Subject: A VTOL fixed-wing cargo drone for our hire fleet

We rent drones to survey crews and to mines and wind farms. Our customers fly from grass and gravel, set down hard and rarely clean anything. We want a drone that takes off and lands vertically, cruises on a wing, and carries cameras, instruments or dense spare parts. We would take 150 a year.

It must carry 2.5 kg inside the belly. The largest item is 140 × 80 × 55 mm. Our camera cradles fix with four M3 screws on a 45 mm square and need 12 V. With that load we need 45 minutes at 25 m/s, on two of the packs we already own, in series: 22.8 V, 25 Ah, 10 C, 200 × 90 × 65 mm and 2.36 kg each. A full-load hover may take 2,900 W, or the packs run too warm.

The span is 2.5 m, which our landing pads allow. Taken apart, no piece may be longer than 1.3 m. Without cargo it may weigh 15 kg with its packs, so that two people can lift it. One person should rig the airframe in 15 minutes with a single hand tool.

Please design for 3 g in gusts, and for a landing at twice its weight on one leg. Propellers that turn during landing must stay 140 mm above the ground. It will stand in full summer sun, but flies in dry weather only. We need one stop button on the outside for all motors, and a fault in that button must not stop them in the air.

Our price limit is 15,000 euros each without packs. Damaged pieces should be replaceable one at a time.

**Design reasoning**

**What the loads come to**

My budget for the aircraft with packs is 11.4 kg. Formed skins and cables could take it to 13 kg, so I size everything for 13 + 2.5 = 15.5 kg, or 152 N. At 3 g each wing carries 3 × 152 / 2 = 228 N, centred about 0.55 m out, which gives 125 N m at the centre line. The hard landing puts 304 N on one toe.

The packs hold 45.6 V × 25 Ah = 1,140 Wh, of which I use 80 %, or 912 Wh.

**Why it lifts and cruises on different propellers**

A plain multicopter would hover on about 2.84 kW and be empty after 19 minutes. A wing is needed.

Tilting the lift rotors forward would save a motor. But a propeller that hovers well has a fine pitch: 155 mm at 8,200 rpm advances only 21 m/s, less than the cruise speed. So four fixed rotors lift, and one pusher of 305 mm pitch drives. At 8,500 rpm that pitch advances 43 m/s.

The rotors are 457 mm across. A hover asks an estimated 1.03 N m at 6,200 rpm from a rear motor, so four take 4 × (669 W at the shaft + 32 W in the windings) = 2.80 kW, and the electronics some 35 W. Rotors of 381 mm would need 1.2 times as much, over the limit.

They stand 402 mm each side of the centre line, at 102 and 956 mm from the nose. The rear discs then pass 27 mm behind the wing's trailing edge. They hang under the booms, so that their wash meets no pod. Legs must pay for that in height.

**Booms that carry a rotor at each end**

Each boom is a carbon tube of 16 × 14 mm on either side of a milled aluminium spine, inside a light shell. One rotor at its full 66 N bends the front tube by 66 × 370 = 24 N m at the spine, or 147 MPa. The thrust presses each motor against its mount, so its screws do not carry the lift. Cross pins set each tube's angle and hold it if a bond fails.

Two M4 screws from above hold the boom to posts in the wing. With only the front rotor pulling, the boom presses on the front post with 66 × (410 + 129) / 129 = 276 N, and the rear screw holds 66 × 410 / 129 = 210 N.

The speed controllers are 38 mm wide and do not fit the boom. Two lie in each wing beside it, on an aluminium cover whose fins stand in the air below.

**A wing that slides off**

One 2.5 m wing would break the 1.3 m limit, so each half slides onto two carbon tubes through the fuselage and locks with two spring latches. Screws at the root would do too, but they add work at every rigging. The main tube, 19.9 mm outside and 16 mm inside, has a section modulus of 450 mm³. Alone it would see 125 N m / 450 mm³ = 278 MPa.

The spar has carbon caps of 8 × 1.5 mm. Two ribs of 3 mm aluminium 7075 pass its moment to the tubes' sleeves.

**Skins at this price and number**

Hand-laid carbon would be lighter, but its hours on every skin sit badly with the price. Injection moulds for metre-long shells would have only 150 aircraft a year to pay for them. I form ABS sheet in female moulds, which need one side only and give a smooth outside. Rims get draft, and openings are routed afterwards. Walls are 1.2 mm on the hull, 1.0 mm on the booms and 0.8 mm on the wing.

ABS grows in the sun, while the carbon caps hold it back. A flat strip buckles at a strain of about 3.6 (t/b)². With foam webs that leave some 36 mm free in the wing, 0.8 mm skin stands 0.18 %, about 22 K of warming. Twice that width would stand a quarter of it.

Most frames, trays and ribs are laser-cut phenolic laminate, which needs no tooling. Fittings that hold booms, tail and motors are milled aluminium, anodised where bonded. Root fairings are printed in ASA, because their fillets would be hard to form.

**Packs, cargo and balance**

The packs are strapped in a stack ahead of the wing's tubes. The cargo hangs on a plate 555 mm from the nose, close to the rotors' centre at 529 mm, so loading it hardly shifts the balance. The plate has the 45 mm square of holes, and a socket gives 12 V. The bay's opening is 174 mm long and over 100 mm wide, with nearly 70 mm of height for the largest item.

**Standing on grass**

Two legs of 5 mm aluminium 7075 and the fin's tip make three feet. At the outer screw hole, 304 N × 132 mm = 40 N m acts on 25.5 × 5 mm, which gives 378 MPa. The toe stands 82 mm further forward, and that twist brings it to about 440 MPa, against a yield of about 500. A gear block and two formers of the same alloy lead this into the hull.

**What each drive needs and has**

- Lift motors: 1.03 N m in a hover, 1.25 rated and 1.7 peak. Peak thrust is 4 × 66 N, or 1.7 times the weight. Direct drive needs no reducer, and the motors have their own bearings.
- Pusher: with a lift-to-drag ratio of 10, cruise needs 15 N. Its rated 1.2 N m at 8,500 rpm is 1.07 kW, or about 25 N at 60 % efficiency.
- Ailerons: 0.02 m² at 383 Pa and half the chord make 0.15 N m. The servo gives 0.35 rated and 0.7 peak through a one-to-one linkage.

**Current and the stop button**

The motors can draw 4 × 40 + 60 = 220 A for seconds. Each wing has a 90 A fuse and the tail one of 70 A. A main fuse takes the controls with it when it blows, and with packs in series either pack's fuse is one. But a short between packs and fuses could start a fire, so each pack has its own in its red lead, under a cover stuck to the pack's side. With it a pack is 110 mm wide, and the lugs for the top cover's side screws leave only 93 mm between them. So the fuse sits ahead of these lugs, and the pack lifts out with it. It is a slow fuse of 200 A, which carries the 220 A peak for seconds and blows only on a dead short. Whether it can break all the current that these packs then give is to be checked. Two anti-spark plugs disconnect the packs.

The button shuts a gate in all five throttle lines. In flight the autopilot holds that gate open itself, so a broken lead stops nothing.

Wing and boom plugs float and mate blind. The tail's plugs are pushed in by hand and trapped when their joints close. Turns of slack let the cone plug and the pusher motor be drawn out.

**Building and servicing it**

The fuselage frames are slotted and bonded together, then closed between the two halves. Wings, booms and tail are built aside. Boards go in through the top cover, so they can be changed later. Wings, booms, tail cone, tailplane, legs and motors all come off singly.

**Check against the brief**

- Payload of 2.5 kg, item size, cradle holes and 12 V: met.
- 45 minutes at 25 m/s: to be tested. Cruise takes about 380 W / 0.55 + 35 = 730 W. Less two minutes of hover, that leaves some 65 minutes.
- Hover at 2,900 W: to be tested. My 2.84 kW leaves only 60 W for controller losses. The budgeted 13.9 kg would take about 2.4 kW, so the built aircraft must stay below my 13 kg without cargo.
- The customer's packs: met. They fit between bulkheads 204 mm apart and lugs 93 mm apart, and 10 C gives 250 A against the 220 A peak. Each gets a fuse and an anti-spark plug on its lead, which the customer has still to allow.
- Span: met, 2,500 mm.
- Longest piece: met, a wing at 1,152 mm over its latch hooks. A boom's propellers must be turned across it, as in line they would make it 1,311 mm.
- 15 kg without cargo: met by the 11.4 kg budget, and still met at 13 kg.
- One tool: met. Seven M4 screws take the same 3 mm key. The 15 minutes are to be tested.
- 3 g and the one-leg landing: to be tested. The present legs hold by calculation, which must be redone for the longer, thicker legs. The tubes' 278 MPa must be set against their maker's strength, and the spar's caps and bonds calculated.
- 140 mm under turning propellers: missed on one leg. Standing level, the blades' lowest edge is about 157 mm up and the outer tips 165 mm. But in a hard landing a bending leg can use up all of those 17 mm, and about 2.5° of roll the 25 mm at the tips. Legs and fin must reach 50 mm further down, and the legs be 6 mm thick, with a steeper shank that keeps the toe where it is. Then 5° of roll about toe and fin lowers the tips by up to 568 mm × sin 5° = 49 mm, and the bending leg by another 13 mm, which leaves 215 - 49 - 13 = 153 mm. To stay within 5°, the autopilot is to break off a landing at more than 3° of roll, and the flight manual to allow ground that slopes by 2°. The thicker legs' openings in the hull and the longer fin's strength against a push from the side are still to be worked out, and a drop test must confirm the whole.
- Summer sun: missed if the wing is bonded at 20 °C. With 22 K as the skin's margin it buckles from 42 °C, which white ABS passes in the sun. It must be bonded warmer or get closer webs, and then be tested.
- Gravel and dirt: to be tested. Grit can enter the open motors and the two 14 mm inlets under the chin, which need a mesh.
- Stop button: missed. There is one on the outside, but it sits on the back between the rear rotors, whose tips pass 174 mm to either side of it. It must move out to a wing tip, with its lead through the wing plug, and be pushed in toward the hull. Pressed down there, 13 N would tip the unloaded aircraft over a leg (112 N × 0.12 m / 1.04 m, both measured from the line between toe and fin). The tip's outer end is some 6 mm thick and the button 10 mm across, so a housing that stays within the span has to be worked out. The gate's circuit is to be tested.
- Single replacement: met for the units named above. Bonded frames are replaced with their shell.
- 15,000 euros: not costed. Parts, moulds and hours must be added up before release.

Four weak spots are mine. The stopped pusher's lower blade can hang 7 mm above the ground, or 57 mm with the longer fin, and nobody can turn it before touchdown. Its controller must stop and hold it level in the air, which takes a position sensor. Changing packs means three cover screws and two more keys, until M4 cap screws that fit the rigging key replace them. At full load the wing stalls near 20 m/s, so the rotors must carry until then. And with four rotors, a failed lift motor cannot be made good in a hover. The aircraft would fall on whoever is below, so the flight manual must keep everyone out from under it and well clear of the pad.

The model below still lacks the longer and thicker legs with the longer fin, the stop button at the wing tip, the pusher's sensor, the inlets' mesh and the cover's M4 screws. These changes and the skin's buckling hold up its release.

design.py (build123d, millimetres) builds the pieces and their assembly, and ends with product, the parts list, where each made piece names the folder of its shop programs. Part 1 of 5:

FILE: design.py
"""Electric lift-plus-cruise VTOL drone of 2.5 m span.

x runs along the span (the left wing lies at +x), y aft from the nose, z up from the floor.
"""

import math
from bisect import bisect
from dataclasses import dataclass
from functools import cache
from itertools import accumulate, pairwise

from build123d import *


HULL_WALL, WING_WALL, BOOM_WALL = 1.2, 0.8, 1.0
SEAM = 0.1  # half the bond line between two half shells
BOND = 0.12  # bond line between a frame and its skin
SEAM_TAPE, TAPE_WIDTHS = 0.15, {"hull": 24, "panel": 16, "boom": 12}  # glass tape that laps each seam from inside
LEAN = 0.05  # draft at the rim of a half shell, as a slope
LAND = 0.5  # half the thickness of a trailing edge
PAST = 0.6  # how far a hollow runs past the rim of its half shell

# Fuselage and tail cone: y, half width, top, bottom, fullness
HULL = [(-3, 2, 200, 196, 2), (0, 6, 204, 192, 2), (4, 12, 210, 188.5, 2), (10, 19, 216, 185, 2.1), (20, 28, 225, 180, 2.2),
        (40, 42, 240, 173, 2.3), (70, 56, 256, 162, 2.3), (100, 67, 268, 154, 2.3), (150, 80, 285, 141, 2.3), (200, 89, 297, 131, 2.3),
        (300, 97, 311, 120, 2.3), (420, 96, 317, 120, 2.3), (540, 88, 308, 128, 2.3), (660, 75, 290, 143, 2.3), (800, 57, 272, 161, 2.3),
        (950, 42, 257, 174, 2.3), (1150, 32, 243, 181, 2.2), (1400, 28, 238, 182, 2)]
HULL_STATIONS = (-3, 0, 4, 10, 20, 35, 55, 80, 110, 150, 200, 260, 330, 400, 470, 540, 620, 700, 790, 880, 980, 1080, 1180, 1290, 1400)
NOSE_Z, TAIL_JOINT_Y, TAIL_END_Y = 198, 965, 1382

# Aerofoil halves: distance and height, both in per cent of the chord; behind the last point the skin is flat
WING_TOP = ((0, 0), (0.6, 1.35), (2.5, 2.9), (7.5, 5), (15, 6.6), (30, 7.8), (45, 7.4), (65, 5.2))
WING_BOTTOM = ((0, 0), (0.6, 1.2), (2.5, 2.3), (7.5, 3.5), (15, 4.1), (28, 4.15), (42, 3.6))
TAIL_TOP = ((0, 0), (0.6, 1.2), (2.5, 2.4), (7.5, 3.9), (15, 5), (30, 5.6), (45, 5.1), (60, 4))
TAIL_BOTTOM = ((0, 0), (0.6, 1.2), (2.5, 2.4), (7.5, 3.9), (15, 4.9), (25, 5.3), (36, 4.9))
PYLON_SIDE = ((0, 0), (0.6, 1.9), (2.5, 3.8), (7.5, 6.1), (15, 7.6), (30, 8.4), (50, 8), (75, 5.4))

# Fin and pylon: z, leading edge, trailing edge
FIN = ((200, 1146, 1325), (36, 1287, 1372), (26, 1297, 1375), (17, 1308, 1378), (9, 1321, 1380), (4, 1333, 1381), (0, 1348, 1380))
PYLON = ((225, 1100, 1350), (266, 1152, 1335))
PYLON_THINNING = 0.85  # the share of the wall that forming leaves there
SKID, SKID_NOSE_Y = 4, 1340  # the height of the fin's solid tip, and where its blunt nose stands


@dataclass(frozen=True)
class Panel:
    """One side of a wing or tailplane. Its rows are x, leading edge, trailing edge."""
    top: tuple
    bottom: tuple
    runs: tuple  # rows, from the root out; a run of two is straight
    height: float  # of the chord at the centre line and at y = datum
    datum: float
    incidence: float
    dihedral: float
    centre_radius: float
    tip_radius: float
    flap: tuple  # the control surface: x of its middle, length, chord; then its servo's place along it and its throw


WING_ROOT_X, WING_TE, TIP_THINNING = 108, 700, 0.6
ROOT_FILLET = 10  # blends the wing into the hull, all round the root
FILLET_LIP = 1.2  # the fillet ends on the hull in an edge this thick
WING = Panel(WING_TOP, WING_BOTTOM, (
    ((50, 418, WING_TE), (1150, 564, WING_TE)),
    ((1150, 564, WING_TE), (1168, 568, 701), (1185, 575, 704), (1200, 583, 708), (1214, 594, 712), (1226, 608, 716), (1236, 625, 719), (1244, 645, 721), (1250, 674, 723))),
    height=239, datum=WING_TE, incidence=2, dihedral=0, centre_radius=0, tip_radius=131, flap=(850, 500, 40, -205, 20))
TAIL = Panel(TAIL_TOP, TAIL_BOTTOM, (
    ((-60, 1174, 1355), (-40, 1164, 1351), (-20, 1155, 1347), (0, 1151, 1345), (20, 1155, 1347), (40, 1164, 1351), (60, 1174, 1355)),
    ((60, 1174, 1355), (335, 1277, 1374)),
    ((335, 1277, 1374), (344, 1282, 1377), (352, 1290, 1382), (359, 1301, 1387), (365, 1315, 1391), (370, 1334, 1395), (373, 1354, 1398))),
    height=261, datum=0, incidence=0, dihedral=10.7, centre_radius=323, tip_radius=68, flap=(198, 256, 36, -87, 22))

# Booms: y, half width, height above and depth below the seam, fullness
BOOM_X, ROTOR_YS = 402, (102, 956)
BOOM = [(27, 4, 3, 3, 2), (30, 11, 7, 6, 2), (37, 18, 11, 10, 2.1), (52, 27, 15, 13, 2.3), (75, 33, 16.5, 15, 2.6), (102, 35, 15.5, 16, 2.8),
        (125, 32, 14.5, 16, 2.7), (150, 24, 13.5, 14.5, 2.5), (175, 15.5, 12.5, 12.5, 2.1), (205, 11.5, 11.5, 11.5, 2), (385, 11.5, 11.5, 11.5, 2),
        (420, 12.5, 15, 12, 2.6), (465, 15, 16.5, 13.5, 4), (510, 15, 13.5, 13.5, 4), (570, 15, 13.3, 13.5, 4), (640, 15, 14.8, 13.5, 4), (695, 15, 17.7, 13.5, 4),
        (735, 12.5, 15, 12, 2.6), (775, 11.5, 11.5, 11.5, 2), (853, 11.5, 11.5, 11.5, 2), (883, 15.5, 12.5, 12.5, 2.1), (908, 24, 13.5, 14.5, 2.5),
        (933, 32, 14.5, 16, 2.7), (956, 35, 15.5, 16, 2.8), (980, 33, 15.5, 15, 2.6), (1000, 27, 14, 13, 2.3), (1013, 18, 11, 10, 2.1), (1019, 11, 7, 6, 2), (1022, 4, 3, 3, 2)]
BOOM_STATIONS = (27, 30, 35, 43, 54, 68, 84, 102, 120, 138, 156, 174, 192, 212, 238, 272, 310, 345, 375, 400, 424, 448, 474, 505, 540, 575, 610, 645, 675,
                 700, 724, 748, 774, 800, 825, 847, 866, 884, 902, 920, 938, 956, 972, 986, 998, 1008, 1015, 1019, 1022)
BOOM_Z, BOOM_KNEES, BOOM_DROOPS = 221, (490, 668), (3.4, 4.5)  # the seam is level between the knees and falls toward each pod

# Frames inside the fuselage
PLATE, THIN_PLATE, THICK_PLATE = 2, 1.5, 3
TAB, PLAY, CUTTER_R = 12, 0.2, 1.6  # width of a tab, play in its slot, least inside radius of a routed opening
FRONT_Y, MAIN_Y, REAR_Y, FLOOR_YS = 259, 465, 713, (283, 389)  # bulkheads and floor formers
TRAY_Z, DECK_Z, SIDE_X, SIDE_TAB_ZS, DECK_TAB_YS, TRAY_TAB_X = 140, 233, 47, (250, 236), (495, 570, 680), 25
SHELF_Z, SHELF_FRONT, PACK_STOP_Z, SIDE_FOOT_Z = 208, 186, 216, 222
LONGERON, LONGERON_BORE, LONGERON_X, LONGERON_Z = 8, 6.1, 17, 199
PACK, PACK_Y, STRAP, STRAP_YS = (90, 200, 65), 362, (20, 1.5), (305, 425)
PACK_FUSE, PACK_FUSE_Y, PACK_FUSE_ZS = (34, 30, 20, 1), 355, (189, 241)  # the fuse's cover on a pack's side, between the front strap and the cover rim's lugs: length, height, depth, corner radius
INLET, INLET_AT, INLET_WAY = 14, (22, 95, 158), (0.25, -0.28, -0.93)  # cooling air comes in under the chin

# One flush cover makes the whole back. Its edge climbs the hull's shoulder from the nose, runs level along the wing root's fillet from the knee on, and closes in a round tail
SILL_Z, SILL_KNEE_Y, SILL_RAKE, HATCH_GAP = 274, MAIN_Y, 6, 0.3
COVER_TAIL_Y, COVER_TAIL_RADIUS = 665, 50  # where the edge sweeps up over the back
RIM_Z, RIM_WIDTH, SEAL = 271.3, 9, 3
BAY_YS, FRAME_END_Y, RIM_END_Y = (55, 674), 684, 698  # the opening under the cover, and the ends of its frame and of the rim
TONGUE_AT, TONGUE_WIDTH, FRAME_BAR = (30, 105), 12, 12  # a pair of tongues hooks the cover's nose under a bar of the rim
HATCH_BAR, HATCH_BAR_SCREW_X, CLINCH_HOLE = (70, 14), 27, 4.2
COVER_SCREW, HATCH_SCREW_Y, SPACER = (52, 383), 652, 6
GNSS_Y, GNSS_CAP, GNSS_PROUD = 420, 24, 0.6  # the round cap lies all but flush in the cover's crown
COVER_POST, HATCH_POST, CARGO_POST = 40, 21, 29.4  # posts that the screws clamp; they reach into the skin and are sealed in it
SPACER_BORE, POST_FLANGE = 3.2, (9, 1)
CARGO_SILL, CARGO_LENGTH, CARGO_SCREW_Y = Plane((0, 585, 164), (1, 0, 0), (0, 0, 1)).rotated((6.6, 0, 0)), 210, 94
CARGO_LEDGE, LENS_HOLE, LENS_Y = 7, 50, -34
ARMING_Y, ARMING_HOLE, AERIAL_AT, AERIAL_HOLE = 931, 8, (-18, 913), 5.2

# Avionics
POWER_BOARD, POWER_Y, POWER_SCREWS = (108, 120, 2), 195, ((20, 3), (48, 54))  # size, middle, and the screws of one side
CARRIER_BOARD, CARRIER_Y, CARRIER_HOLES = (78, 70, 1.6), 569, (68, 44)
AUTOPILOT, AUTOPILOT_HOLES, AUTOPILOT_FEET, AUTOPILOT_SOCKET = (38, 38, 22), (31, 31), 5.4, (3, 19.5, 4.4)
STANDOFF, DAMPER, DAMPER_NECK, FLOATING_TRAY = 8, 12, 5, (78, 56)
TRAY_DAMPERS, PAYLOAD_Y, PAYLOAD_HOLES, PAYLOAD_POST, PAYLOAD_SOCKET_Y = (44, 44), 555, (66, 80), 10, 632
BATTERY_PLUG, BATTERY_PLUG_AT, BATTERY_PIN, BATTERY_PIN_PITCH = (40, 20, 18, 24), (23, 41), 10, 18  # QS10: length, width, heights of socket and grip
FEED_PLUG, FEED_SOCKETS, FEED_PIN, FEED_PITCH = (21, 10, 16, 12), {"left wing": (35, 3), "right wing": (0, 3), "tail": (-35, 3)}, 5, 10.9  # XT90
RAIL_SOCKET_AT, SHUNTS_AT = (29, 22), (-32, 22)
CARRIER_SOCKETS = {"power": (0, -30), "left wing": (33, 10), "right wing": (-33, 10.5), "satellite": (33, -10), "airspeed": (-33, -13), "radar": (-33, -2.5),
                   "tail": (-27, 30), "radio": (-11, 30), "payload": (3.5, 30), "receiver": (16, 30), "arming": (27, 30)}
RADIO_Y, RADIO_XS, SENSOR_ZS = 668, (-14, 16), (186, 152)

# Legs: a flat tab, a sweep, a straight shank and a toe
LEG, LEG_Z, LEG_TAB, LEG_Y, TOE_Y, LEG_WIDTHS = 5, 133.5, (3, 38), 368, 286, (30, 16)
LEG_RADIUS, LEG_ANGLE, TOE_RADIUS, TOE_ANGLE, TOE = 68, 64, 27.5, 44, 6
LEG_SCREWS, LEG_HOLE, GEAR_BLOCK = ((11, -7), (25, 7)), 4.5, (62, 5)
GEAR_TAB, FORMER, FORMER_ARM, FORMER_TOP_Z = 32, 5, 10, 225

# Wing structure
JOINERS = ((522, 249, 20, 16), (612, 246, 12, 9))  # y, z, diameter, bore
SLEEVE_WALL, JOINER_PLAY, ROOT_GAP, FAIRING_WALL = 1, 0.1, 0.3, 1.6
JOINER_END_GAP = 2  # to each boom post, so that a joiner never holds a wing off its root
SPAR_AT, CAP, RIB_SHORT = 0.45, (8, 1.5), 20  # share of the chord; cap strip; a rib ends short of the trailing edge
POST_WIDTH, POST_BOSS, POST_SCREW_HOLE, POST_HOLE = 14, 9, 4.5, 9.5
POST_WELL, HEAD_HOLE = (10, 8), 10.2  # the screw's head lies in a well, which is sealed in the upper skin
CROSS_PIN, PIN_HOLE = (3, 20), 3.1  # pressed through a post and both its ribs
LATCH_RIB_X, AILERON_RIB_X, TIP_RIB_X, REAR_WEB_Y = 148, 597, 1103, 626
ROOT_PLUG, ROOT_PLUG_AT, SMALL_PLUG, BOOM_PLUG, BOOM_PLUG_Y = (32, 12), (578, 248), (24, 9), (44, 11), 542.5
PLUG_DEPTH, POWER_NOSE, SIGNAL_NOSE, PLUG_LEAD_IN, BOOM_POLE_PITCH = 8, 10, 7, 1.2, 6.5
POWER_SOCKET, SIGNAL_SOCKET, PLUG_STOP_GAP = 18, 15, 0.3  # heights; a plug that is mated by hand can back out so far before it meets its stop
PLUG_PANEL, PLUG_FLOAT = (3.6, 2), 0.5  # a plug that mates blind floats in a panel: how far it lies behind the plug's face, and its thickness
PLUG_FLANGE, PLUG_ARM, PLUG_BARB = (2, 1.5), (9, 0.8), 0.8  # its flange's reach and thickness, and its latching arms' width and thickness
BOOM_SEAT_Z = 234.6
BOOM_POSTS = ((512, 500, 519, 237, 258.5), (641, 606, 652, 238.6, 246.5))  # screw y, front, back, bottom, top
BOOM_WELL_ZS, BOOM_PINS = (263.2, 251), (((505, 242.5), (505, 253)), ((634, 242.5), (648, 242.5)))  # each post's rim, and y and z of its pins

# Webs of rigid foam hold the two skins together about every 30 of the chord, as the core of a sandwich does, so that a warm skin,
# which the carbon caps keep from growing, does not buckle: x and y of both ends
FOAM_WEB = 4
WING_WEBS = {
    "inner A": (151, 452, 391, 479), "inner B": (151, 479, 391, 493), "inner C": (156, 507, 391, 507), "inner D": (151, 537, 391, 537), "inner E": (156, 594, 391, 601),
    "inner F": (156, 655, 391, 655), "inner G": (113, 674, 391, 674), "middle A": (412, 606, 595, 613), "middle B": (412, 655, 595, 655), "middle C": (412, 674, 595, 674),
    "outer A": (412, 491, 1101, 573), "outer B": (648, 554, 1101, 596), "outer C": (700, 625, 1101, 641)}
TAIL_WEBS = {"A": (67, 1233.5, 329, 1305), "B": (168, 1294, 329, 1320)}
# Over the lift controllers and the servo a strip of cap under the upper skin takes a web's place: x of its middle, share of the chord, length
STIFFENERS = {"Skin stiffener": (529, 0.29, 232), "Servo bay stiffener": (649, 0.61, 98)}

# The lift controllers lie inside the wing on a finned cover
LIFT_ESC, LIFT_ESC_XS, LIFT_ESC_SCREWS = (66, 38, 19), (-46, 46), 24  # size, middles, and the distance of the screws from a middle
ESC_BAY_X, ESC_BAY_AT, ESC_FRAME, ESC_OPENING, ESC_COVER_SCREWS = 540, 0.29, (204, 52), (170, 40), (182, 26)  # the bay's middle lies at this share of the chord
ESC_COVER, ESC_FINS = (196, 44, 1.5), (1, 4, 7, 20)  # fins: thickness, pitch, height, count on each side
ESC_FIN_LENGTH = ESC_COVER[1] - 1  # the fins stop short of the cover's edge, so that it can be broken all round
WEB_SLOT, PHASE_Z = (15, 6.4), 249.5  # where their supply passes the spar; the height of their phases at the boom

# Tail structure
TAIL_SEAT_Z, TAIL_SPAR_Y, TAIL_SPAR_X, TAIL_PLUG_Y, TAIL_RIB_XS, TAIL_WEB_AT = 249.5, 1229, 130, 1252, (65, 331), 0.15
TAIL_POSTS = ((1186, 1175, 1197, 252.8, 267.5), (1279, 1268.5, 1289.5, 257.5, 264))
TAIL_WELL_ZS, TAIL_PINS = (271.8, 268.4), (((1179, 260.5), (1193, 260.5)), ((1272, 260.8), (1286, 260.8)))
CONE_FORMER_YS, PYLON_BLOCK, PYLON_FOOT, PYLON_TENONS = (1174, 1291), (14, 10), 3, (22, 14)  # the block's foot ends in a tenon of this width in each former
PLUG_POCKET, PLUG_SLOT = (10.4, 26), (10.4, 17)  # the tail plug lies in the pocket, and passes the slot only end on
JOINT_PLUG_Z, PLUG_STOP = 235, (12.5, 227)  # x and z of the corner of each stop behind the cone plug
JOINT_FRAME, JOINT_CENTRE_Z, JOINT_BORE, JOINT_POCKET_R = 12, 215, 73, 2.6  # the frames' depth, and the circle that their pockets follow
JOINT_BAR_Z, JOINT_SIDE_X, KEEL_BLOCK, LONGERON_BOSS = 205.5, 30, 12, 12
DRAW_Z, DRAW_ANGLE, DRAW_SEAT, DRAW_BORE = 190, 30, 7, 8.5  # the draw screw crosses the joint at this height and slope; its head bears so far ahead
DRAW_FACES, DRAW_START = (8, 5), 1.6  # spot faces under its head and where its thread starts, so far behind the joint
ESC_TRAY_Y, ESC_TRAY, CRUISE_ESC, CRUISE_ESC_SCREWS = 1075, (44, 84), (34, 72, 18), 25
TRAY_FINS, TRAY_FIN_XS, AIR_SLOT = (1.5, 24), (3.75, 10.25), ((1014, 181), (1136, 185))  # fins: thickness and height; the slot in the belly: y and z of its ends
FIREWALL_Y, FIREWALL, FIREWALL_RING = 1353, (45, 7), (42, 13)  # the motor's face; bore and thickness; bore of the shoulder and length
FIREWALL_SEAT, FIREWALL_ANGLES, FIREWALL_THREAD, VENT, VENT_RADIUS = 26.1, (20, 160, 200, 340), (3, 2.5, 5), 7, 16.5  # thread: size, tapping drill, depth
RING_PIN, RING_PIN_ANGLES, RING_PIN_AT = (3, 6), (55, 125, 235, 305), (27, 10)  # through the skin: the radius of their ends, and how far ahead of the motor's face
LEAD_HOLE, LEAD_BORE, LEAD_RADIUS = 10.5, 9.2, 18.9  # for three phases of 12 AWG, wholly within the notch of the motor's base

# Latches
LATCH, KEEPER, LATCH_WALL, LATCH_FLOOR = (45, 22, 8), (12, 6.6), 3, 1.2  # housing length, width, depth; keeper length, depth
LATCH_YS, TAIL_LATCH, LATCH_PROUD = (497, 644), (41, 221, 4.3), 0.2  # on the wing; x, z and toe-in on the tail cone
LATCH_PIN, LATCH_SPRING_X, LATCH_THROW, LEVER_PAD, LEVER_NOSE, HOOK = (13, -3.2), 25, 10.4, 2, 2.2, (5, 4.6, 4.8)
HOOK_SLOPE, LEVER_BORE, PIN_SEAT, KEEPER_FLOOR, SPRING = 4, 3.15, 2.98, 1.2, (5, 0.5, 8)  # spring: diameter, wire, free length
LEVER_HEEL = (1, 4, LATCH[2] - LATCH_FLOOR)  # start, end and depth of the heel that stands on the housing's floor

# Control surfaces and their linkage
TAPE, FLAP_GAP, FLAP_END_GAP, FLAP_BEVEL = (18, 0.3), 0.5, 1.2, 26
SERVO, SERVO_NOSE, SERVO_SCREWS = (30, 30, 10), 7, ((4, 19), (26, -3))  # case; the shaft stands 7 from its front
SERVO_FRAME, SERVO_PILOT = 5, 1.8
SERVO_COVER, COVER_SHEET, SERVO_COVER_SCREWS = (-15, 39, -11, 27), 1, ((-11, -6), (35, -6), (-11, 22), (35, 22))
ARM, ARM_X, ARM_THICK, BALL_WIDTH, PUSHROD, LINK, ROD = 16, -4.5, 2.5, 4, 51, 15, 35

# Booms inside
BOOM_TUBE, SOCKET, SPINE, SPINE_YS, SPINE_SOCKET = 16, 16.25, (20, 21), (472, 682), 28
MOUNT_Z, MOUNT_PLATE, MOUNT_BLOCK, MOUNT_SOCKET, COLLAR_YS, POD_FORMER_YS = 204, 4, (33, 60), 22, (365, 800), (166, 892)
SPINE_FLOORS = (223.5, 229.5)  # under the screws and over the motors' leads
MOUNT_WIRE_HOLE, MOUNT_WIRE_DEPTH, GROMMET = 10, 31, (8.4, 7)  # the grommet's bore and length, for three phases of 14 AWG
TUBE_PIN, SOCKET_LEAD_IN = (5.5, 6), 0.4  # a cross pin passes over the leads, so far above the tube's axis and from the socket's floor
BAY_COVER, BAY_Y, BAY_SCREWS, BAY_THREAD = (22, 147), 576.5, (16, 134), (2, 1.6, 4.5)

# Drives: bell diameter, height to the propeller's seat, stator diameter, screw circle, screw, shaft, height of the base
LIFT_MOTOR, CRUISE_MOTOR = (57, 34, 50, 25, 3, 4, 8), (49, 63, 42, 30, 4, 6, 5)
LIFT_PROP, CRUISE_PROP = (457, 155, 24, 8), (406, 305, 26, 14)  # diameter, pitch, hub diameter, hub height
BLADE = ((0.04, 16, 5.5, 0.1), (0.11, 24, 5.5, 0.45), (0.19, 38, 5, 0.9), (0.3, 44, 4.4, 1), (0.5, 39, 3.4, 1), (0.7, 31, 2.6, 1), (0.88, 22, 1.9, 1), (0.97, 16, 1.4, 1), (1, 9, 1, 1))  # share of the radius, chord, thickness, share of the pitch
BLADE_SECTION = ((-0.5, 0.1), (-0.15, 0.42), (0.2, 0.58), (0.42, 0.36), (0.5, 0), (0.42, -0.28), (0.2, -0.42), (-0.15, -0.32), (-0.5, -0.1))  # shares of chord and thickness
PROP_SCREW_X, PROP_CLAMP, MOTOR_HOLE, MOTOR_SCREW_HOLE = 6, 2, 61, 6.5
ROTOR_ANGLES = (43, 135, 135, 46)  # front left, rear left, front right, rear right
ROTOR_HANDS = (-1, 1, 1, -1)  # 1 turns counter-clockwise, seen from above
PUSHER_Z, PITOT, PITOT_HOLDER = 210, (4, 120), (11, 4, 7.5, 24)  # holder: collar diameter and length, shank diameter and length
PITOT_CONE, PITOT_THREAD, PITOT_BORE, PITOT_SPIGOT = 6.4, (4, 3.3, 7), 1.8, (3, 6)
NOSE_BLOCK, STATIC_CHAMBER, STATIC_NIPPLE, STATIC_Y, PITOT_CORE = 14, 24.5, (2, 10), 17, (1.6, 28)

UP = (Align.CENTER, Align.CENTER, Align.MIN)
DOWN = (Align.CENTER, Align.CENTER, Align.MAX)


# ---------------------------------------------------------------- skins

def blend(rows, at):
    """The row at that place, on smooth curves that never overshoot the given rows."""
    steps = [b[0] - a[0] for a, b in pairwise(rows)]
    k = min(max(bisect([row[0] for row in rows], at) - 1, 0), len(steps) - 1)
    t, h, row = (at - rows[k][0]) / steps[k], steps[k], []
    for column in list(zip(*rows))[1:]:
        rates = [(b - a) / step for (a, b), step in zip(pairwise(column), steps)]
        slopes = [rates[0], *(2 * p * q / (p + q) if p * q > 0 else 0 for p, q in pairwise(rates)), rates[-1]]
        row.append((1 + 2 * t) * (1 - t) ** 2 * column[k] + t * (1 - t) ** 2 * h * slopes[k] + t * t * (3 - 2 * t) * column[k + 1] + t * t * (t - 1) * h * slopes[k + 1])
    return row


@cache
def arch(middle, half, high, fullness, base=0):
    """Points and outward normals at even steps over half a full oval, as (across, up)."""
    fine = []
    for k in range(241):
        turn = k * math.pi / 240
        rise = math.sin(turn) ** (2 / fullness) if 0 < k < 240 else 0
        fine.append(complex(middle + (half - LEAN * high * rise) * math.copysign(abs(math.cos(turn)) ** (2 / fullness), math.cos(turn)), base + high * rise))
    run = [0, *accumulate(abs(b - a) for a, b in pairwise(fine))]
    spots = [(fine[0], complex(1, LEAN))]
    for k in range(1, 12):
        i = bisect(run, far := run[-1] * k / 12) - 1
        spots.append((fine[i] + (fine[i + 1] - fine[i]) * (far - run[i]) / (run[i + 1] - run[i]), (fine[i + 2] - fine[i - 1]) * -1j))
    spots.append((fine[-1], complex(-1, LEAN)))
    return [(Vector(spot.real, spot.imag), Vector(out.real, out.imag).normalized()) for spot, out in spots]


def arch_edge(shape, place, y, inset, past):
    """The arch that shape gives at y, inset square to the skin, with its ends running past the rim."""
    points = []
    for (spot, out), (before, _), (after, _) in zip(shape(y), shape(y - 0.5), shape(y + 0.5)):
        points.append(spot - out * inset * math.hypot(1, (after - before).dot(out)))
    rim = shape(y)[0][0].Y - past
    points[0], points[-1] = (Vector(p.X + way * LEAN * (p.Y - rim), rim) for p, way in ((points[0], 1), (points[-1], -1)))
    step = (points[1] - points[0]).length
    ways = [place(0, Vector(-LEAN, way) * step) for way in (1, -1)]
    return Edge.make_spline([place(y, p) for p in points], ways, parameters=list(range(13)), scale=False)


def closed(curve, *corners):
    """A section: the curve, then straight lines through the corners and back."""
    return Wire([curve, *(Edge.make_line(a, b) for a, b in pairwise([curve @ 1, *corners, curve @ 0]))])


def hull_arch(y):
    half_width, top, bottom, fullness = blend(HULL, y)
    return arch((top + bottom) / 2, (top - bottom) / 2, half_width, fullness)


def hull_edge(y, inset=0, past=0, side=1):
    return arch_edge(hull_arch, lambda y, p: Vector(side * p.Y, y, p.X), y, inset, past)


@cache
def hull_half(inset=0, past=0):
    """The left half of fuselage and tail cone, from the centre plane out."""
    return Solid.make_loft([closed(hull_edge(y, inset, past)) for y in HULL_STATIONS[bool(inset):]])


def boom_seam(y):
    front, rear = (math.tan(math.radians(droop)) for droop in BOOM_DROOPS)
    return BOOM_Z - max(BOOM_KNEES[0] - y, 0) * front - max(y - BOOM_KNEES[1], 0) * rear


def boom_edge(up, y, inset, past):
    def shape(y):
        half_width, high, deep, fullness = blend(BOOM, y)
        return arch(0, half_width, high if up > 0 else deep, fullness, up * boom_seam(y) + SEAM)
    return arch_edge(shape, lambda y, p: Vector(p.X, y, up * p.Y), y, inset, past)


@cache
def boom_half(up, inset=0, past=0):
    """The upper (1) or lower (-1) half of a boom with its pods and saddle."""
    stations = [BOOM_STATIONS[0] + inset, *BOOM_STATIONS[1:-1], BOOM_STATIONS[-1] - inset]
    return Solid.make_loft([closed(boom_edge(up, y, inset, past)) for y in stations])


def foil(half, front, back, inset=0, past=0):
    """Half an aerofoil as (y, height): the points of its curve, the curve's end tangents and parameters, and the corners of its flat rear."""
    chord, slope = back - front, half[-1][1] / (100 - half[-1][0])
    marks = [math.sqrt(x) for x, _ in half]
    points = [Vector(front + x * chord / 100, h * chord / 100 + LAND * min(x / 7.5, 1)) for x, h in half]
    ways = [Vector(LEAN, 1) * (points[1].Y / marks[1]), Vector(1, -slope) * (chord * marks[-1] / 50)]
    curve = Edge.make_spline(points, ways, parameters=marks, scale=False)
    points = [p - Vector(-t.Y, t.X) * inset for p, t in ((p, curve.tangent_at(p)) for p in points)]
    foot = Vector(points[0].X - LEAN * past, -past)
    if inset:
        return [foot, *points[1:]], ways, marks, [Vector(points[-1].X + (points[-1].Y + past) / slope, -past)]
    corners = [Vector(back, LAND), Vector(back + LEAN * past, -past)]
    return (points, ways, marks, [*corners, foot]) if past > SEAM else ([foot, *points[1:]], ways, marks, corners)


def foil_section(place, *sizes):
    points, ways, marks, corners = foil(*sizes)
    tangents = [place(way) - place(Vector()) for way in ways]
    return closed(Edge.make_spline([place(p) for p in points], tangents, parameters=marks, scale=False), *map(place, corners))


def swept(inset, slope):
    """How much further back a hollow starts behind a leading edge with this sweep."""
    return inset * (math.hypot(1, slope) - 1)


def panel_row(panel, x):
    """Leading and trailing edge at x."""
    run = next((run for run in panel.runs if abs(x) <= run[-1][0]), panel.runs[-1])
    return blend(run, abs(x))


def panel_slope(panel, x):
    """The angle at which the panel rises at x, in radians."""
    x, straight, tip = abs(x), math.sin(math.radians(panel.dihedral)), panel.runs[-1][0][0]
    if x < panel.centre_radius * straight:
        return math.asin(x / panel.centre_radius)
    return math.asin(straight + max(x - tip, 0) / panel.tip_radius)


def panel_seam(panel, x, y):
    """The height of the seam between the two skins: a round centre, a straight run and a curled tip."""
    x, dihedral, slope = abs(x), math.radians(panel.dihedral), panel_slope(panel, x)
    inner, tip = panel.centre_radius * math.sin(dihedral), panel.runs[-1][0][0]
    rise = panel.centre_radius * (1 - math.cos(min(slope, dihedral))) + max(min(x, tip) - inner, 0) * math.tan(dihedral)
    rise += panel.tip_radius * (math.cos(dihedral) - math.cos(max(slope, dihedral)))
    return panel.height + rise + (panel.datum - y) * math.tan(math.radians(panel.incidence))


def panel_place(panel, x, up):
    """Puts a point (y, height) of the upper (1) or lower (-1) half aerofoil at x; the upper one leans with the curl of the tip."""
    slope = panel_slope(panel, x)
    lean = max(slope - math.radians(panel.dihedral), 0) if up > 0 else 0
    rise = Vector(-math.copysign(math.sin(lean), x), 0, up * math.cos(lean)) / math.cos(slope - lean)
    return lambda p: Vector(x, p.X, panel_seam(panel, x, p.X)) + rise * (p.Y + SEAM)


def panel_section(panel, x, up, inset=0, past=0):
    """The half aerofoil at x; the lower one grows slimmer along the curled tip."""
    (front, back), half, (start, *_), (end, *_) = panel_row(panel, x), panel.top if up > 0 else panel.bottom, panel.runs[-1][0], panel.runs[-1][-1]
    if abs(x) > start:
        half = [(along, height * (1 - (up < 0) * TIP_THINNING * ((abs(x) - start) / (end - start)) ** 1.5)) for along, height in half]
        front += swept(0.65 * inset, panel_row(panel, abs(x) + 0.5)[0] - panel_row(panel, abs(x) - 0.5)[0])
    return foil_section(panel_place(panel, x, up), half, front, back, inset, past)


@cache
def panel_half(panel, up, inset=0, past=0):
    """The upper (1) or lower (-1) half of a wing, or of the whole tailplane."""
    runs = [[row[0] for row in run] for run in panel.runs]
    runs[-1][-1] -= (0.7 if up > 0 else 1.3) * inset
    if runs[0][0] < 0:
        runs += [[-x for x in run] for run in runs[1:]]
    with BuildPart() as half:
        for run in runs:
            add(Solid.make_loft([panel_section(panel, x, up, inset, past) for x in run], ruled=len(run) == 2))
    return half.part


@cache
def blade_half(half, rows, inset=0, past=0):
    """The left half of the fin or the pylon: a straight run, and the round tip that follows it."""
    sections = []
    for k, (z, front, back) in enumerate(rows):
        before, after = rows[max(k - 1, 0)], rows[min(k + 1, len(rows) - 1) if k > 1 else 1]
        z += inset if k == len(rows) - 1 > 1 else 0
        front += swept(inset, (after[1] - before[1]) / (after[0] - before[0]))
        sections.append(foil_section(lambda p: Vector(p.Y, p.X, z), half, front, back, inset, past))
    with BuildPart() as blade:
        add(Solid.make_loft(sections[:2], ruled=True))
        if sections[2:]:
            add(Solid.make_loft(sections[1:]))
    return blade.part


@cache
def cone_half(inset=0, past=0):
    """The left half of the tail cone with its fin and pylon."""
    with BuildPart() as cone:
        add(hull_half(inset, past))
        split(bisect_by=Plane.XZ.offset(60 - TAIL_JOINT_Y), keep=Keep.BOTTOM)
        add(blade_half(TAIL_TOP, FIN, inset, past))
        add(blade_half(PYLON_SIDE, PYLON, PYLON_THINNING * inset, past))
    return cone.part


@cache
def hull_whole(inset=0):
    return Solid.make_loft([Wire([hull_edge(y, inset, side=side) for side in (1, -1)]) for y in HULL_STATIONS if not inset or y > 3 * inset - 4])


def cut_of(solid, plane):
    """The section of a solid, in the plane's own coordinates."""
    return plane.to_local_coords(solid.intersect(Face.make_rect(4000, 4000, plane)).faces().sort_by(SortBy.AREA)[-1])


def hull_room(plane, rim=0):
    """The outline of a frame that is bonded into the hull, or of its window inside that rim."""
    return cut_of(hull_whole(HULL_WALL + BOND + rim), plane)


def skin_point(panel, x, y, up, inset=0):
    """The point of the upper (1) or lower (-1) skin at x, y."""
    section = panel_section(panel, x, up, inset)
    hits = [point for edge in section.edges() for point in edge.intersect(Plane.XZ.offset(-y)) or []]
    return Vector(max(hits, key=lambda point: up * point.Z))


def skin_plane(panel, x, y, up, sweep=0, inset=0):
    """The plane that touches a skin at x, y, facing up; its x axis runs outboard with that sweep, as a slope."""
    origin = skin_point(panel, x, y, up, inset)
    outboard = skin_point(panel, x + 20, y + 20 * sweep, up, inset) - origin
    aft = skin_point(panel, x, y + 1, up, inset) - skin_point(panel, x, y - 1, up, inset)
    return Plane(origin, outboard, outboard.cross(aft))


def panel_outline(panel, x, inset=0, outer_x=None, short=0):
    """The whole aerofoil at x, on the chord at outer_x, ending short of the trailing edge."""
    front, back = panel_row(panel, outer_x or x)
    halves = []
    for up, half in ((1, panel.top), (-1, panel.bottom)):
        points, ways, marks, corners = foil(half, front, back, inset, SEAM)
        place, flat = panel_place(panel, x, up), corners[0] - points[-1]
        curve = Edge.make_spline([place(p) for p in points], [place(way) - place(Vector()) for way in ways], parameters=marks, scale=False)
        halves.append([curve, Edge.make_line(curve @ 1, place(points[-1] + flat * ((back - short - points[-1].X) / flat.X)))])
    return Wire([*halves[0], Edge.make_line(halves[0][1] @ 1, halves[1][1] @ 1), *halves[1]])


def rib_outline(panel, x, thickness=PLATE):
    """A rib's outline as (y, z), clear of both skins over its whole thickness."""
    inset = WING_WALL + BOND + thickness / 2 * math.tan(panel_slope(panel, x))
    return Plane.YZ.offset(x).to_local_coords(Face(panel_outline(panel, x, inset, x + thickness / 2, RIB_SHORT)))


def window(left, right, low, high, radius=0):
    """A rectangle between these limits, with round corners."""
    with BuildSketch() as sketch:
        with Locations(((left + right) / 2, (low + high) / 2)):
            if radius:
                RectangleRounded(abs(right - left), abs(high - low), radius)
            else:
                Rectangle(abs(right - left), abs(high - low))
    return sketch.sketch


def drilled(diameter, depth):
    """A blind hole from z = 0 down, with the drill's point."""
    with BuildPart() as hole:
        with BuildSketch(Plane.XZ):
            Polygon((0, 3), (0, -depth - 0.3 * diameter), (diameter / 2, -depth), (diameter / 2, 3), align=None)
        revolve(axis=Axis.Z)
    return hole.part


PAST_THREAD = 1.5  # a tapping drill goes this much deeper than the tap


def threaded(size, drill, depth):
    """A blind tapped hole from z = 0 down."""
    with BuildPart() as hole:
        add(drilled(drill, depth + PAST_THREAD))
        Cylinder(size / 2, 2 * depth)
        split(bisect_by=Plane.XY.offset(1), keep=Keep.BOTTOM)
    return hole.part


def station(y):
    """The plane of a bulkhead: x across, z up."""
    return Plane.XZ.offset(-y)


def mirrored(part):
    with BuildPart() as twin:
        add(mirror(part, Plane.YZ, mode=Mode.PRIVATE))
    return twin.part


# ---------------------------------------------------------------- fuselage

def tail_latch_plane():
    x, z, toe = TAIL_LATCH
    sin, cos = math.sin(math.radians(toe)), math.cos(math.radians(toe))
    return Plane((x + LATCH_PROUD, TAIL_JOINT_Y, z), (sin, -cos, 0), (cos, sin, 0))


def tail_latch_notch(length):
    """The notch for a latch housing (ahead of the joint) or a keeper (behind it), as (y, z)."""
    z, half = TAIL_LATCH[1], LATCH[1] / 2 + BOND
    return window(TAIL_JOINT_Y + length, TAIL_JOINT_Y - math.copysign(8, length), z - half, z + half, CUTTER_R)


LEVEL, RAKED = Location(), Pos(0, SILL_KNEE_Y, SILL_Z) * Rot(SILL_RAKE, 0, 0) * Pos(0, -SILL_KNEE_Y, -SILL_Z)  # the sill behind the knee, and ahead of it


def sill_height(y):
    """The height of the edge on which the top cover lies."""
    behind = min(max(y - COVER_TAIL_Y, 0), COVER_TAIL_RADIUS)
    return SILL_Z - max(SILL_KNEE_Y - y, 0) * math.tan(math.radians(SILL_RAKE)) + COVER_TAIL_RADIUS - math.sqrt(COVER_TAIL_RADIUS ** 2 - behind ** 2)


def over_sill(gap=0):
    """All that lies so far above the sill, as (y, z)."""
    nose, knee, tail, end = ((y, sill_height(y) + gap) for y in (0, SILL_KNEE_Y, COVER_TAIL_Y, COVER_TAIL_Y + COVER_TAIL_RADIUS))
    with BuildSketch() as side:
        with BuildLine():
            Polyline(end, (nose[0], end[1]), nose, knee, tail)
            TangentArc(tail, end, tangent=(1, 0))
        make_face()
    return side.sketch


def fuselage_openings():
    """Everything that is routed out of a fuselage half, as (y, z)."""
    with BuildSketch() as openings:
        add(over_sill())
        with Locations(Location((CARGO_SILL.origin.Y, CARGO_SILL.origin.Z), CARGO_SILL.y_dir.get_angle(Vector(0, 1, 0)))):
            add(window(-CARGO_LENGTH / 2, CARGO_LENGTH / 2, -45, 0, CUTTER_R))
        add(window(LEG_Y - 25, LEG_Y + 17, LEG_Z - 7, LEG_Z + 3.5, 2))
        add(tail_latch_notch(-LATCH[0] - 0.4))
        for y, z, diameter, _ in JOINERS:
            with Locations((y, z)):
                Circle(diameter / 2 + SLEEVE_WALL + BOND)
        with Locations(ROOT_PLUG_AT):
            SlotOverall(ROOT_PLUG[0], ROOT_PLUG[1] + 2)
    return openings.sketch


def top_point(x, y):
    """Where the hull's back is at x, y."""
    return max((point for point, _ in hull_whole().find_intersection_points(Axis((x, y, 0), (0, 0, 1)))), key=lambda point: point.Z)


DRAW_LINE = Plane((0, TAIL_JOINT_Y, DRAW_Z), (1, 0, 0), (0, -1, 0)).rotated((DRAW_ANGLE, 0, 0))  # faces the draw screw's head


def fuselage_drilling(side):
    """The holes that are drilled in a jig: place on the skin, way in, diameter, and how far the drill cuts on each side of the skin."""
    x, y, z = INLET_AT
    holes = [(Vector(side * x, y, z), -Vector(side * INLET_WAY[0], *INLET_WAY[1:]).normalized(), INLET, 8),
             (top_point(0, ARMING_Y), Vector(0, 0, -1), ARMING_HOLE, 8), (DRAW_LINE.offset(35).origin, -DRAW_LINE.z_dir, DRAW_BORE, 16)]
    if side * AERIAL_AT[0] > 0:
        holes.append((top_point(*AERIAL_AT), Vector(0, 0, -1), AERIAL_HOLE, 8))
    return holes


@cache
def fuselage_shell():
    with BuildPart() as shell:
        add(hull_half())
        add(hull_half(HULL_WALL, PAST), mode=Mode.SUBTRACT)
        split(bisect_by=station(0.05), keep=Keep.BOTTOM)
        split(bisect_by=station(TAIL_JOINT_Y - SEAM), keep=Keep.TOP)
    return shell.part


@cache
def fuselage_routed():
    with BuildPart() as half:
        add(fuselage_shell())
        with BuildSketch(Plane.YZ):
            add(fuselage_openings())
        extrude(amount=120, both=True, mode=Mode.SUBTRACT)
    return half.part


def fuselage_half(side):
    with BuildPart() as half:
        add(fuselage_routed() if side > 0 else mirrored(fuselage_routed()))
        for at, way, diameter, reach in fuselage_drilling(side):
            with Locations(Plane(at, z_dir=way)):
                Cylinder(diameter / 2, 2 * reach, mode=Mode.SUBTRACT)
    return half.part


def make_fuselage_left():
    return fuselage_half(1)


def make_fuselage_right():
    return fuselage_half(-1)


@cache
def hull_shell():
    with BuildPart() as shell:
        add(hull_whole())
        add(hull_whole(HULL_WALL), mode=Mode.SUBTRACT)
    return shell.part


COVER_SPOTS = [(side * COVER_SCREW[0], COVER_SCREW[1]) for side in (1, -1)]
COVER_Z = SILL_Z + HATCH_GAP


CARGO_SPOTS = [(0, way * CARGO_SCREW_Y) for way in (-1, 1)]
CARGO_HATCH_HOLES = [*((x, y, SPACER + 0.1) for x, y in CARGO_SPOTS), (0, LENS_Y, LENS_HOLE)]


def cover_drilling():
    """The top cover's holes, for its three posts and the round cap: on their axes at the sill, facing up, and their diameters."""
    posts = [*(RAKED * Pos(x, y, COVER_Z) for x, y in COVER_SPOTS), Pos(0, HATCH_SCREW_Y, COVER_Z)]
    return [*((Plane(place), SPACER + 0.1) for place in posts), (Plane.XY.shift_origin((0, GNSS_Y, 0)).offset(COVER_Z), GNSS_CAP + 0.25)]


@cache
def cover_shell():
    with BuildPart() as shell:
        add(hull_shell())
        with BuildSketch(Plane.YZ):
            add(over_sill(HATCH_GAP))
        extrude(amount=120, both=True, mode=Mode.INTERSECT)
    return shell.part


def make_top_cover():
    """The hull's back from the nose to the wing's trailing edge, over the battery and the avionics."""
    with BuildPart() as cover:
        add(cover_shell())
        for plane, diameter in cover_drilling():
            with Locations(plane):
                Cylinder(diameter / 2, 60, align=UP, mode=Mode.SUBTRACT)
    return cover.part


def make_cargo_hatch():
    """The belly door of the payload bay, with a hole for a camera's lens, in the coordinates of its sill"""
    with BuildPart() as hatch:
        add(CARGO_SILL.to_local_coords(hull_shell()))
        with BuildSketch(Plane.XY.offset(-HATCH_GAP)):
            Rectangle(200, CARGO_LENGTH - 6 * HATCH_GAP)
        extrude(amount=-50, mode=Mode.INTERSECT)
        for x, y, diameter in CARGO_HATCH_HOLES:
            with Locations((x, y)):
                Cylinder(diameter / 2, 100, mode=Mode.SUBTRACT)
    return hatch.part


def sill_ring(sill, z, ends, bay, bars=(), lugs=()):
    """A ring inside the hull at height z of the raked or the level sill, between its ends and open over the bay, with cross bars (from, to) and lugs for the cover screws."""
    with BuildSketch() as opening:
        add(hull_room(Plane(sill * Pos(0, 0, SILL_Z)), RIM_WIDTH))
        add(window(-100, 100, *bay), mode=Mode.INTERSECT)
        for start, end in bars:
            add(window(-100, 100, start, end), mode=Mode.SUBTRACT)
        for x, y in lugs:
            add(window(x * 0.89, x * 2, y - 7, y + 7, 5), mode=Mode.SUBTRACT)
    with BuildSketch() as ring:
        add(hull_room(Plane(sill * Pos(0, 0, z))))
        add(window(-100, 100, *ends), mode=Mode.INTERSECT)
        add(opening.sketch, mode=Mode.SUBTRACT)
    return ring.sketch


SCREW_BAR, TONGUE_Y = (HATCH_SCREW_Y - HATCH_BAR[1] / 2, HATCH_SCREW_Y + HATCH_BAR[1] / 2), TONGUE_AT[1]
FRONT_RIM_YS, REAR_RIM_Y = (0, SILL_KNEE_Y - PLATE / 2 - 0.5), SILL_KNEE_Y - PLATE / 2  # the two rims meet at the main bulkhead
FRONT_BAY, REAR_BAY = (BAY_YS[0], SILL_KNEE_Y + FRAME_BAR), (SILL_KNEE_Y + FRAME_BAR, BAY_YS[1])


def make_cover_rim():
    """Stiffens the raked sill round the battery bay, and carries the side screws' nuts and the bar for the tongues"""
    with BuildPart() as rim:
        with BuildSketch():
            add(sill_ring(RAKED, RIM_Z + PLATE / 2, FRONT_RIM_YS, FRONT_BAY, [(TONGUE_Y, TONGUE_Y + FRAME_BAR)], COVER_SPOTS))
            with Locations(*COVER_SPOTS):
                Circle(CLINCH_HOLE / 2, mode=Mode.SUBTRACT)
        extrude(amount=PLATE / 2, both=True)
    return rim.part


def make_hatch_rim():
    """Stiffens the level sill round the avionics, and carries two stubs for the hatch bar"""
    with BuildPart() as rim:
        with BuildSketch():
            add(sill_ring(LEVEL, RIM_Z + PLATE / 2, (REAR_RIM_Y, RIM_END_Y), REAR_BAY, [SCREW_BAR]))
            with Locations((0, HATCH_SCREW_Y)):
                Rectangle(2 * HATCH_BAR_SCREW_X - 9, HATCH_BAR[1] + 2, mode=Mode.SUBTRACT)
            with Locations(*either_side(HATCH_BAR_SCREW_X, HATCH_SCREW_Y)):
                Circle(1.7, mode=Mode.SUBTRACT)
        extrude(amount=PLATE / 2, both=True)
    return rim.part


def make_hatch_bar():
    """Carries the rear screw's nut under the rim, and unscrews to let the radios out"""
    with BuildPart() as bar:
        with BuildSketch():
            RectangleRounded(*HATCH_BAR, 3)
            with GridLocations(HATCH_BAR_SCREW_X, 0, 3, 1):
                Circle(CLINCH_HOLE / 2, mode=Mode.SUBTRACT)
        extrude(amount=PLATE / 2, both=True)
    return bar.part


def cover_seal(sill, ends, bay):
    """Soft foam that the cover squeezes by a third when its posts come to a stop"""
    with BuildPart() as seal:
        with BuildSketch():
            add(sill_ring(sill, RIM_Z + PLATE / 2 + SEAL, ends, bay))
        extrude(amount=SEAL / 2, both=True)
    return seal.part


def make_cover_seal():
    return cover_seal(RAKED, FRONT_RIM_YS, FRONT_BAY)


def make_hatch_seal():
    return cover_seal(LEVEL, (REAR_RIM_Y, FRAME_END_Y), BAY_YS)


FRAME_TOP = COVER_Z + THIN_PLATE


def cover_frame(sill, ends, bay, bars, posts, lugs=()):
    """Bonded inside the cover's edge, it bears on the seal; the posts are bonded through it"""
    with BuildPart() as frame:
        with BuildSketch():
            add(sill_ring(sill, FRAME_TOP, ends, bay, bars, lugs))
            with Locations(*posts):
                Circle(SPACER / 2 + 0.05, mode=Mode.SUBTRACT)
        extrude(amount=THIN_PLATE / 2, both=True)
    return frame.part


def make_cover_frame():
    return cover_frame(RAKED, (0, SILL_KNEE_Y - BOND), FRONT_BAY, [(TONGUE_Y - FRAME_BAR, TONGUE_Y)], COVER_SPOTS, COVER_SPOTS)


def make_hatch_frame():
    return cover_frame(LEVEL, (SILL_KNEE_Y, FRAME_END_Y), REAR_BAY, [SCREW_BAR], [(0, HATCH_SCREW_Y)])


FORMER_PLANES = [Plane(sill * station(y).location) for sill, y in ((RAKED, TONGUE_Y - PLATE / 2), (LEVEL, SILL_KNEE_Y + FRAME_BAR / 2))]


def cover_former(narrow, *windows):
    """Stands on a bar of the cover's frame and is bonded to the skin all along its arch"""
    with BuildPart() as former:
        with BuildSketch():
            add(hull_room(narrow))
            add(window(-100, 100, FRAME_TOP, 400), mode=Mode.INTERSECT)
            for limits in windows:
                add(window(*limits), mode=Mode.SUBTRACT)
        extrude(amount=PLATE / 2, both=True)
    return former.part


def make_cover_former():
    """The tongues hang on its rear face"""
    return cover_former(FORMER_PLANES[0].offset(PLATE / 2), (-20, 20, FRAME_TOP + 7, FRAME_TOP + 21, 6))


def make_hatch_former():
    return cover_former(FORMER_PLANES[1].offset(-PLATE / 2), (-40, 40, FRAME_TOP + 7, FRAME_TOP + 25, 8))


def flanged_post(length, flange_z):
    """Its screw clamps it, and its flange holds the cover down"""
    with BuildPart() as post:
        Cylinder(SPACER / 2, length, align=UP)
        with Locations((0, 0, flange_z)):
            Cylinder(POST_FLANGE[0] / 2, POST_FLANGE[1], align=UP)
        Cylinder(SPACER_BORE / 2, length, align=UP, mode=Mode.SUBTRACT)
    return post.part

# Length, and the flange's height over the end: on top of the cover's frame, or outside the belly door under the screw's head
FLANGED_POSTS = {"Cover post": (COVER_POST, FRAME_TOP - RIM_Z - PLATE / 2), "Hatch post": (HATCH_POST, FRAME_TOP - RIM_Z + PLATE / 2), "Cargo post": (CARGO_POST, 0)}


def make_cover_post():
    return flanged_post(*FLANGED_POSTS["Cover post"])


def make_hatch_post():
    return flanged_post(*FLANGED_POSTS["Hatch post"])


def make_cargo_post():
    return flanged_post(*FLANGED_POSTS["Cargo post"])


def make_cover_tongue():
    """Bonded under the cover's frame and up the back of its former. It slides aft under a bar of the rim, and its ramp draws the cover onto the seal"""
    drop, ramp = COVER_Z - (RIM_Z - PLATE / 2) + 0.1, 2 * math.tan(math.radians(SILL_RAKE))
    with BuildPart() as tongue:
        with BuildSketch(Plane.YZ):
            Polygon((-6, 0), (-6, -drop - 3), (5, -drop - 3), (5, -drop - 1.5), (2, -drop - ramp), (0, -drop), (-0.5, -drop), (-0.5, -1.6), (2, -1.6), (2, 8), (0, 8), (0, 0), align=None)
        extrude(amount=TONGUE_WIDTH / 2, both=True)
    return tongue.part


def cargo_ring(narrow_z, front, back, thickness, hole):
    """A ring round the payload bay's opening, with a hole for each of the door's screws."""
    with BuildSketch() as opening:
        add(hull_room(CARGO_SILL, CARGO_LEDGE))
        Rectangle(200, 2 * (CARGO_SCREW_Y - CARGO_LEDGE), mode=Mode.INTERSECT)
        fillet(opening.vertices(), 8)
    with BuildPart() as ring:
        with BuildSketch():
            add(hull_room(CARGO_SILL.offset(narrow_z)))
            add(window(-100, 100, front, back), mode=Mode.INTERSECT)
            add(opening.sketch, mode=Mode.SUBTRACT)
            with Locations(*CARGO_SPOTS):
                Circle(hole / 2, mode=Mode.SUBTRACT)
        extrude(amount=thickness / 2, both=True)
    return ring.part


def make_cargo_rim():
    """The ledge inside the belly door, from bulkhead to bulkhead"""
    front, back = ((y - CARGO_SILL.origin.Y) / CARGO_SILL.y_dir.Y for y in (MAIN_Y + PLATE / 2 - PLATE * CARGO_SILL.z_dir.Y, REAR_Y - PLATE / 2))
    return cargo_ring(0, front, back, PLATE, CLINCH_HOLE)


def make_cargo_frame():
    """Bonded inside the belly door's edge; it lies on the ledge all round, and the screws clamp it there through their posts"""
    end = CARGO_SCREW_Y + CARGO_LEDGE
    return cargo_ring(-THIN_PLATE, -end, end, THIN_PLATE, 3.4)


def slots(spots, angle=0, thickness=PLATE):
    """Slots for tabs of the frames."""
    with BuildSketch() as sketch:
        with Locations(*spots):
            Rectangle(TAB + PLAY, thickness + PLAY, rotation=angle)
    return sketch.sketch


def either_side(x, y):
    return [(x, y), (-x, y)]


def make_front_bulkhead():
    """Stops both packs and carries the nose sensors; its open top passes the leads and the power board"""
    with BuildSketch() as notch:
        add(hull_room(station(FRONT_Y), 11))
        add(window(-100, 100, PACK_STOP_Z, 400), mode=Mode.INTERSECT)
    with BuildPart() as bulkhead:
        with BuildSketch():
            add(hull_room(station(FRONT_Y - PLATE / 2)))
            add(window(-100, 100, 100, sill_height(FRONT_Y - PLATE / 2) - (SILL_Z - RIM_Z + PLATE / 2) / math.cos(math.radians(SILL_RAKE))), mode=Mode.INTERSECT)
            add(notch.sketch, mode=Mode.SUBTRACT)
            for side in (1, -1):
                add(window(side * 20, side * 68, 162, 198, 10), mode=Mode.SUBTRACT)
            add(slots([*either_side(TRAY_TAB_X, TRAY_Z), *either_side(TRAY_TAB_X, SHELF_Z)]), mode=Mode.SUBTRACT)
        extrude(amount=PLATE / 2, both=True)
    return bulkhead.part


POWER_SPOTS = [spot for x, y in POWER_SCREWS for spot in either_side(x, y)]


def make_nose_shelf():
    """Carries the power board under the front of the top cover; the cooling air rises through its windows"""
    with BuildPart() as shelf:
        with BuildSketch():
            add(hull_room(Plane.XY.offset(SHELF_Z - PLATE / 2), -SEAM))
            add(window(-100, 100, SHELF_FRONT, FRONT_Y - PLATE / 2), mode=Mode.INTERSECT)
            with Locations(*either_side(TRAY_TAB_X, FRONT_Y)):
                Rectangle(TAB, PLATE)
            for left, right in ((-78, -56), (-40, 40), (56, 78)):
                add(window(left, right, SHELF_FRONT + 22, FRONT_Y - 12, 8), mode=Mode.SUBTRACT)
            with Locations(*((x, POWER_Y + y) for x, y in POWER_SPOTS)):
                Circle(1.7, mode=Mode.SUBTRACT)
        extrude(amount=PLATE / 2, both=True)
    return shelf.part


def make_main_bulkhead():
    """Closes the battery bay and carries the side plates; the leads pass its outer windows"""
    with BuildPart() as bulkhead:
        with BuildSketch():
            add(hull_room(station(MAIN_Y + PLATE / 2)))
            add(window(-100, 100, 100, RIM_Z - PLATE / 2), mode=Mode.INTERSECT)
            add(window(-38, 38, 218, 261, 8), mode=Mode.SUBTRACT)
            for side in (1, -1):
                add(window(side * 6, side * 42, 160, 206, 8), mode=Mode.SUBTRACT)
                add(window(side * 54, side * 78, 178, 252, 10), mode=Mode.SUBTRACT)
            add(slots(either_side(TRAY_TAB_X, TRAY_Z)), mode=Mode.SUBTRACT)
            add(slots(either_side(SIDE_X, SIDE_TAB_ZS[0]), 90), mode=Mode.SUBTRACT)
        extrude(amount=PLATE / 2, both=True)
    return bulkhead.part


def make_rear_bulkhead():
    """Ends the wing bay and takes the longerons"""
    with BuildPart() as bulkhead:
        with BuildSketch():
            add(hull_room(station(REAR_Y + PLATE / 2)))
            add(window(-36, 36, 212, 262, 14), mode=Mode.SUBTRACT)
            for side in (1, -1):
                add(window(side * 28, side * 55, 188, 206, 8), mode=Mode.SUBTRACT)
            add(slots(either_side(SIDE_X, SIDE_TAB_ZS[1]), 90), mode=Mode.SUBTRACT)
            with Locations(*either_side(LONGERON_X, LONGERON_Z)):
                Circle(LONGERON / 2 + 0.05, mode=Mode.SUBTRACT)
        extrude(amount=PLATE / 2, both=True)
    return bulkhead.part


def joint_pockets():
    """What is milled out of a joint frame: the pocket above the longerons, and the two beside the keel block."""
    with BuildSketch() as upper:
        with Locations((0, JOINT_CENTRE_Z)):
            Circle(JOINT_BORE / 2)
        add(window(-JOINT_SIDE_X, JOINT_SIDE_X, JOINT_BAR_Z, 300), mode=Mode.INTERSECT)
        fillet(upper.vertices(), JOINT_POCKET_R)
    with BuildSketch() as lower:
        with Locations((0, JOINT_CENTRE_Z)):
            Circle(JOINT_BORE / 2)
        add(window(KEEL_BLOCK / 2, 50, 150, LONGERON_Z - LONGERON_BOSS / 2), mode=Mode.INTERSECT)
        fillet(lower.vertices(), JOINT_POCKET_R)
        mirror(about=Plane.YZ)
    return upper.sketch, lower.sketch


JOINT = station(TAIL_JOINT_Y)
DRAW_AXIS = Plane(JOINT.location.inverse() * DRAW_LINE.location)


def joint_frame(way, seat):
    """Ends the fuselage (1) or the tail cone (-1) with a wide bond face; the latches or their keepers are bonded on seats of this depth"""
    across_latch = Plane(JOINT.location.inverse() * tail_latch_plane().location * Plane.YZ.location)
    with BuildPart() as notches:
        with BuildSketch(across_latch):
            add(window(-LATCH[1] / 2 - JOINT_POCKET_R, LATCH[1] / 2 + JOINT_POCKET_R, -seat - BOND, 10, JOINT_POCKET_R))
        extrude(amount=2 * JOINT_FRAME, both=True)
        mirror(about=Plane.YZ)
    with BuildPart() as frame:
        add(Solid.make_loft([Pos(0, 0, z) * hull_room(JOINT.offset(z)).outer_wire() for z in (0, way * JOINT_FRAME)], ruled=True))
        add(notches.part, mode=Mode.SUBTRACT)
        with BuildSketch(Plane.XY.offset(way * THICK_PLATE)):
            add(joint_pockets())
        extrude(amount=way * JOINT_FRAME, mode=Mode.SUBTRACT)
        with Locations(*either_side(LONGERON_X, LONGERON_Z)):
            Cylinder(LONGERON / 2 + 0.05, 3 * JOINT_FRAME, mode=Mode.SUBTRACT)
    return frame.part


def make_fuselage_joint_frame():
    """Carries the cone's socket over a window for the cooling air; the draw screw's head lies in its keel block"""
    with BuildPart() as frame:
        add(joint_frame(1, LATCH[2]))
        with BuildSketch():
            with Locations((0, JOINT_PLUG_Z)):
                RectangleRounded(ROOT_PLUG[0] + PLAY, ROOT_PLUG[1] + PLAY, 2)
            add(window(-26, 26, JOINT_BAR_Z + 3, JOINT_PLUG_Z - 11, 5))
        extrude(amount=THICK_PLATE, mode=Mode.SUBTRACT)
        with Locations(DRAW_AXIS.offset(DRAW_SEAT)):
            Cylinder(DRAW_FACES[0] / 2, 30, align=UP, mode=Mode.SUBTRACT)
            Cylinder(POST_SCREW_HOLE / 2, 30, mode=Mode.SUBTRACT)
    return frame.part


def cone_window():
    """The cruise controller and its plug pass below the two stops, and the plug's leads between them."""
    x, z = PLUG_STOP
    with BuildSketch() as opening:
        with Locations((0, JOINT_CENTRE_Z)):
            Circle(JOINT_BORE / 2)
        add(window(-JOINT_SIDE_X, JOINT_SIDE_X, JOINT_BAR_Z, 300), mode=Mode.INTERSECT)
        for side in (1, -1):
            add(window(side * x, side * JOINT_BORE, z, 300), mode=Mode.SUBTRACT)
        fillet(opening.vertices(), JOINT_POCKET_R)
    return opening.sketch


def make_cone_joint_frame():
    """Tapped M4 for the draw screw; once the joint is closed, two stops behind the cone plug keep it in its socket"""
    with BuildPart() as frame:
        add(joint_frame(-1, KEEPER[1]))
        with BuildSketch():
            add(joint_pockets()[0])
        extrude(amount=-THICK_PLATE, mode=Mode.SUBTRACT)
        with BuildSketch(Plane.XY.offset(-JOINT_FRAME)):
            add(joint_pockets()[0])
            add(window(-JOINT_BORE, JOINT_BORE, PLUG_STOP[1] - JOINT_POCKET_R, 300), mode=Mode.INTERSECT)
            add(cone_window(), mode=Mode.SUBTRACT)
        extrude(amount=JOINT_FRAME - PLUG_DEPTH - PLUG_STOP_GAP)
        with Locations(DRAW_AXIS.offset(-DRAW_START)):
            Cylinder(DRAW_FACES[1] / 2, 10, align=UP, mode=Mode.SUBTRACT)
            Cylinder(2, 40, mode=Mode.SUBTRACT)
    return frame.part
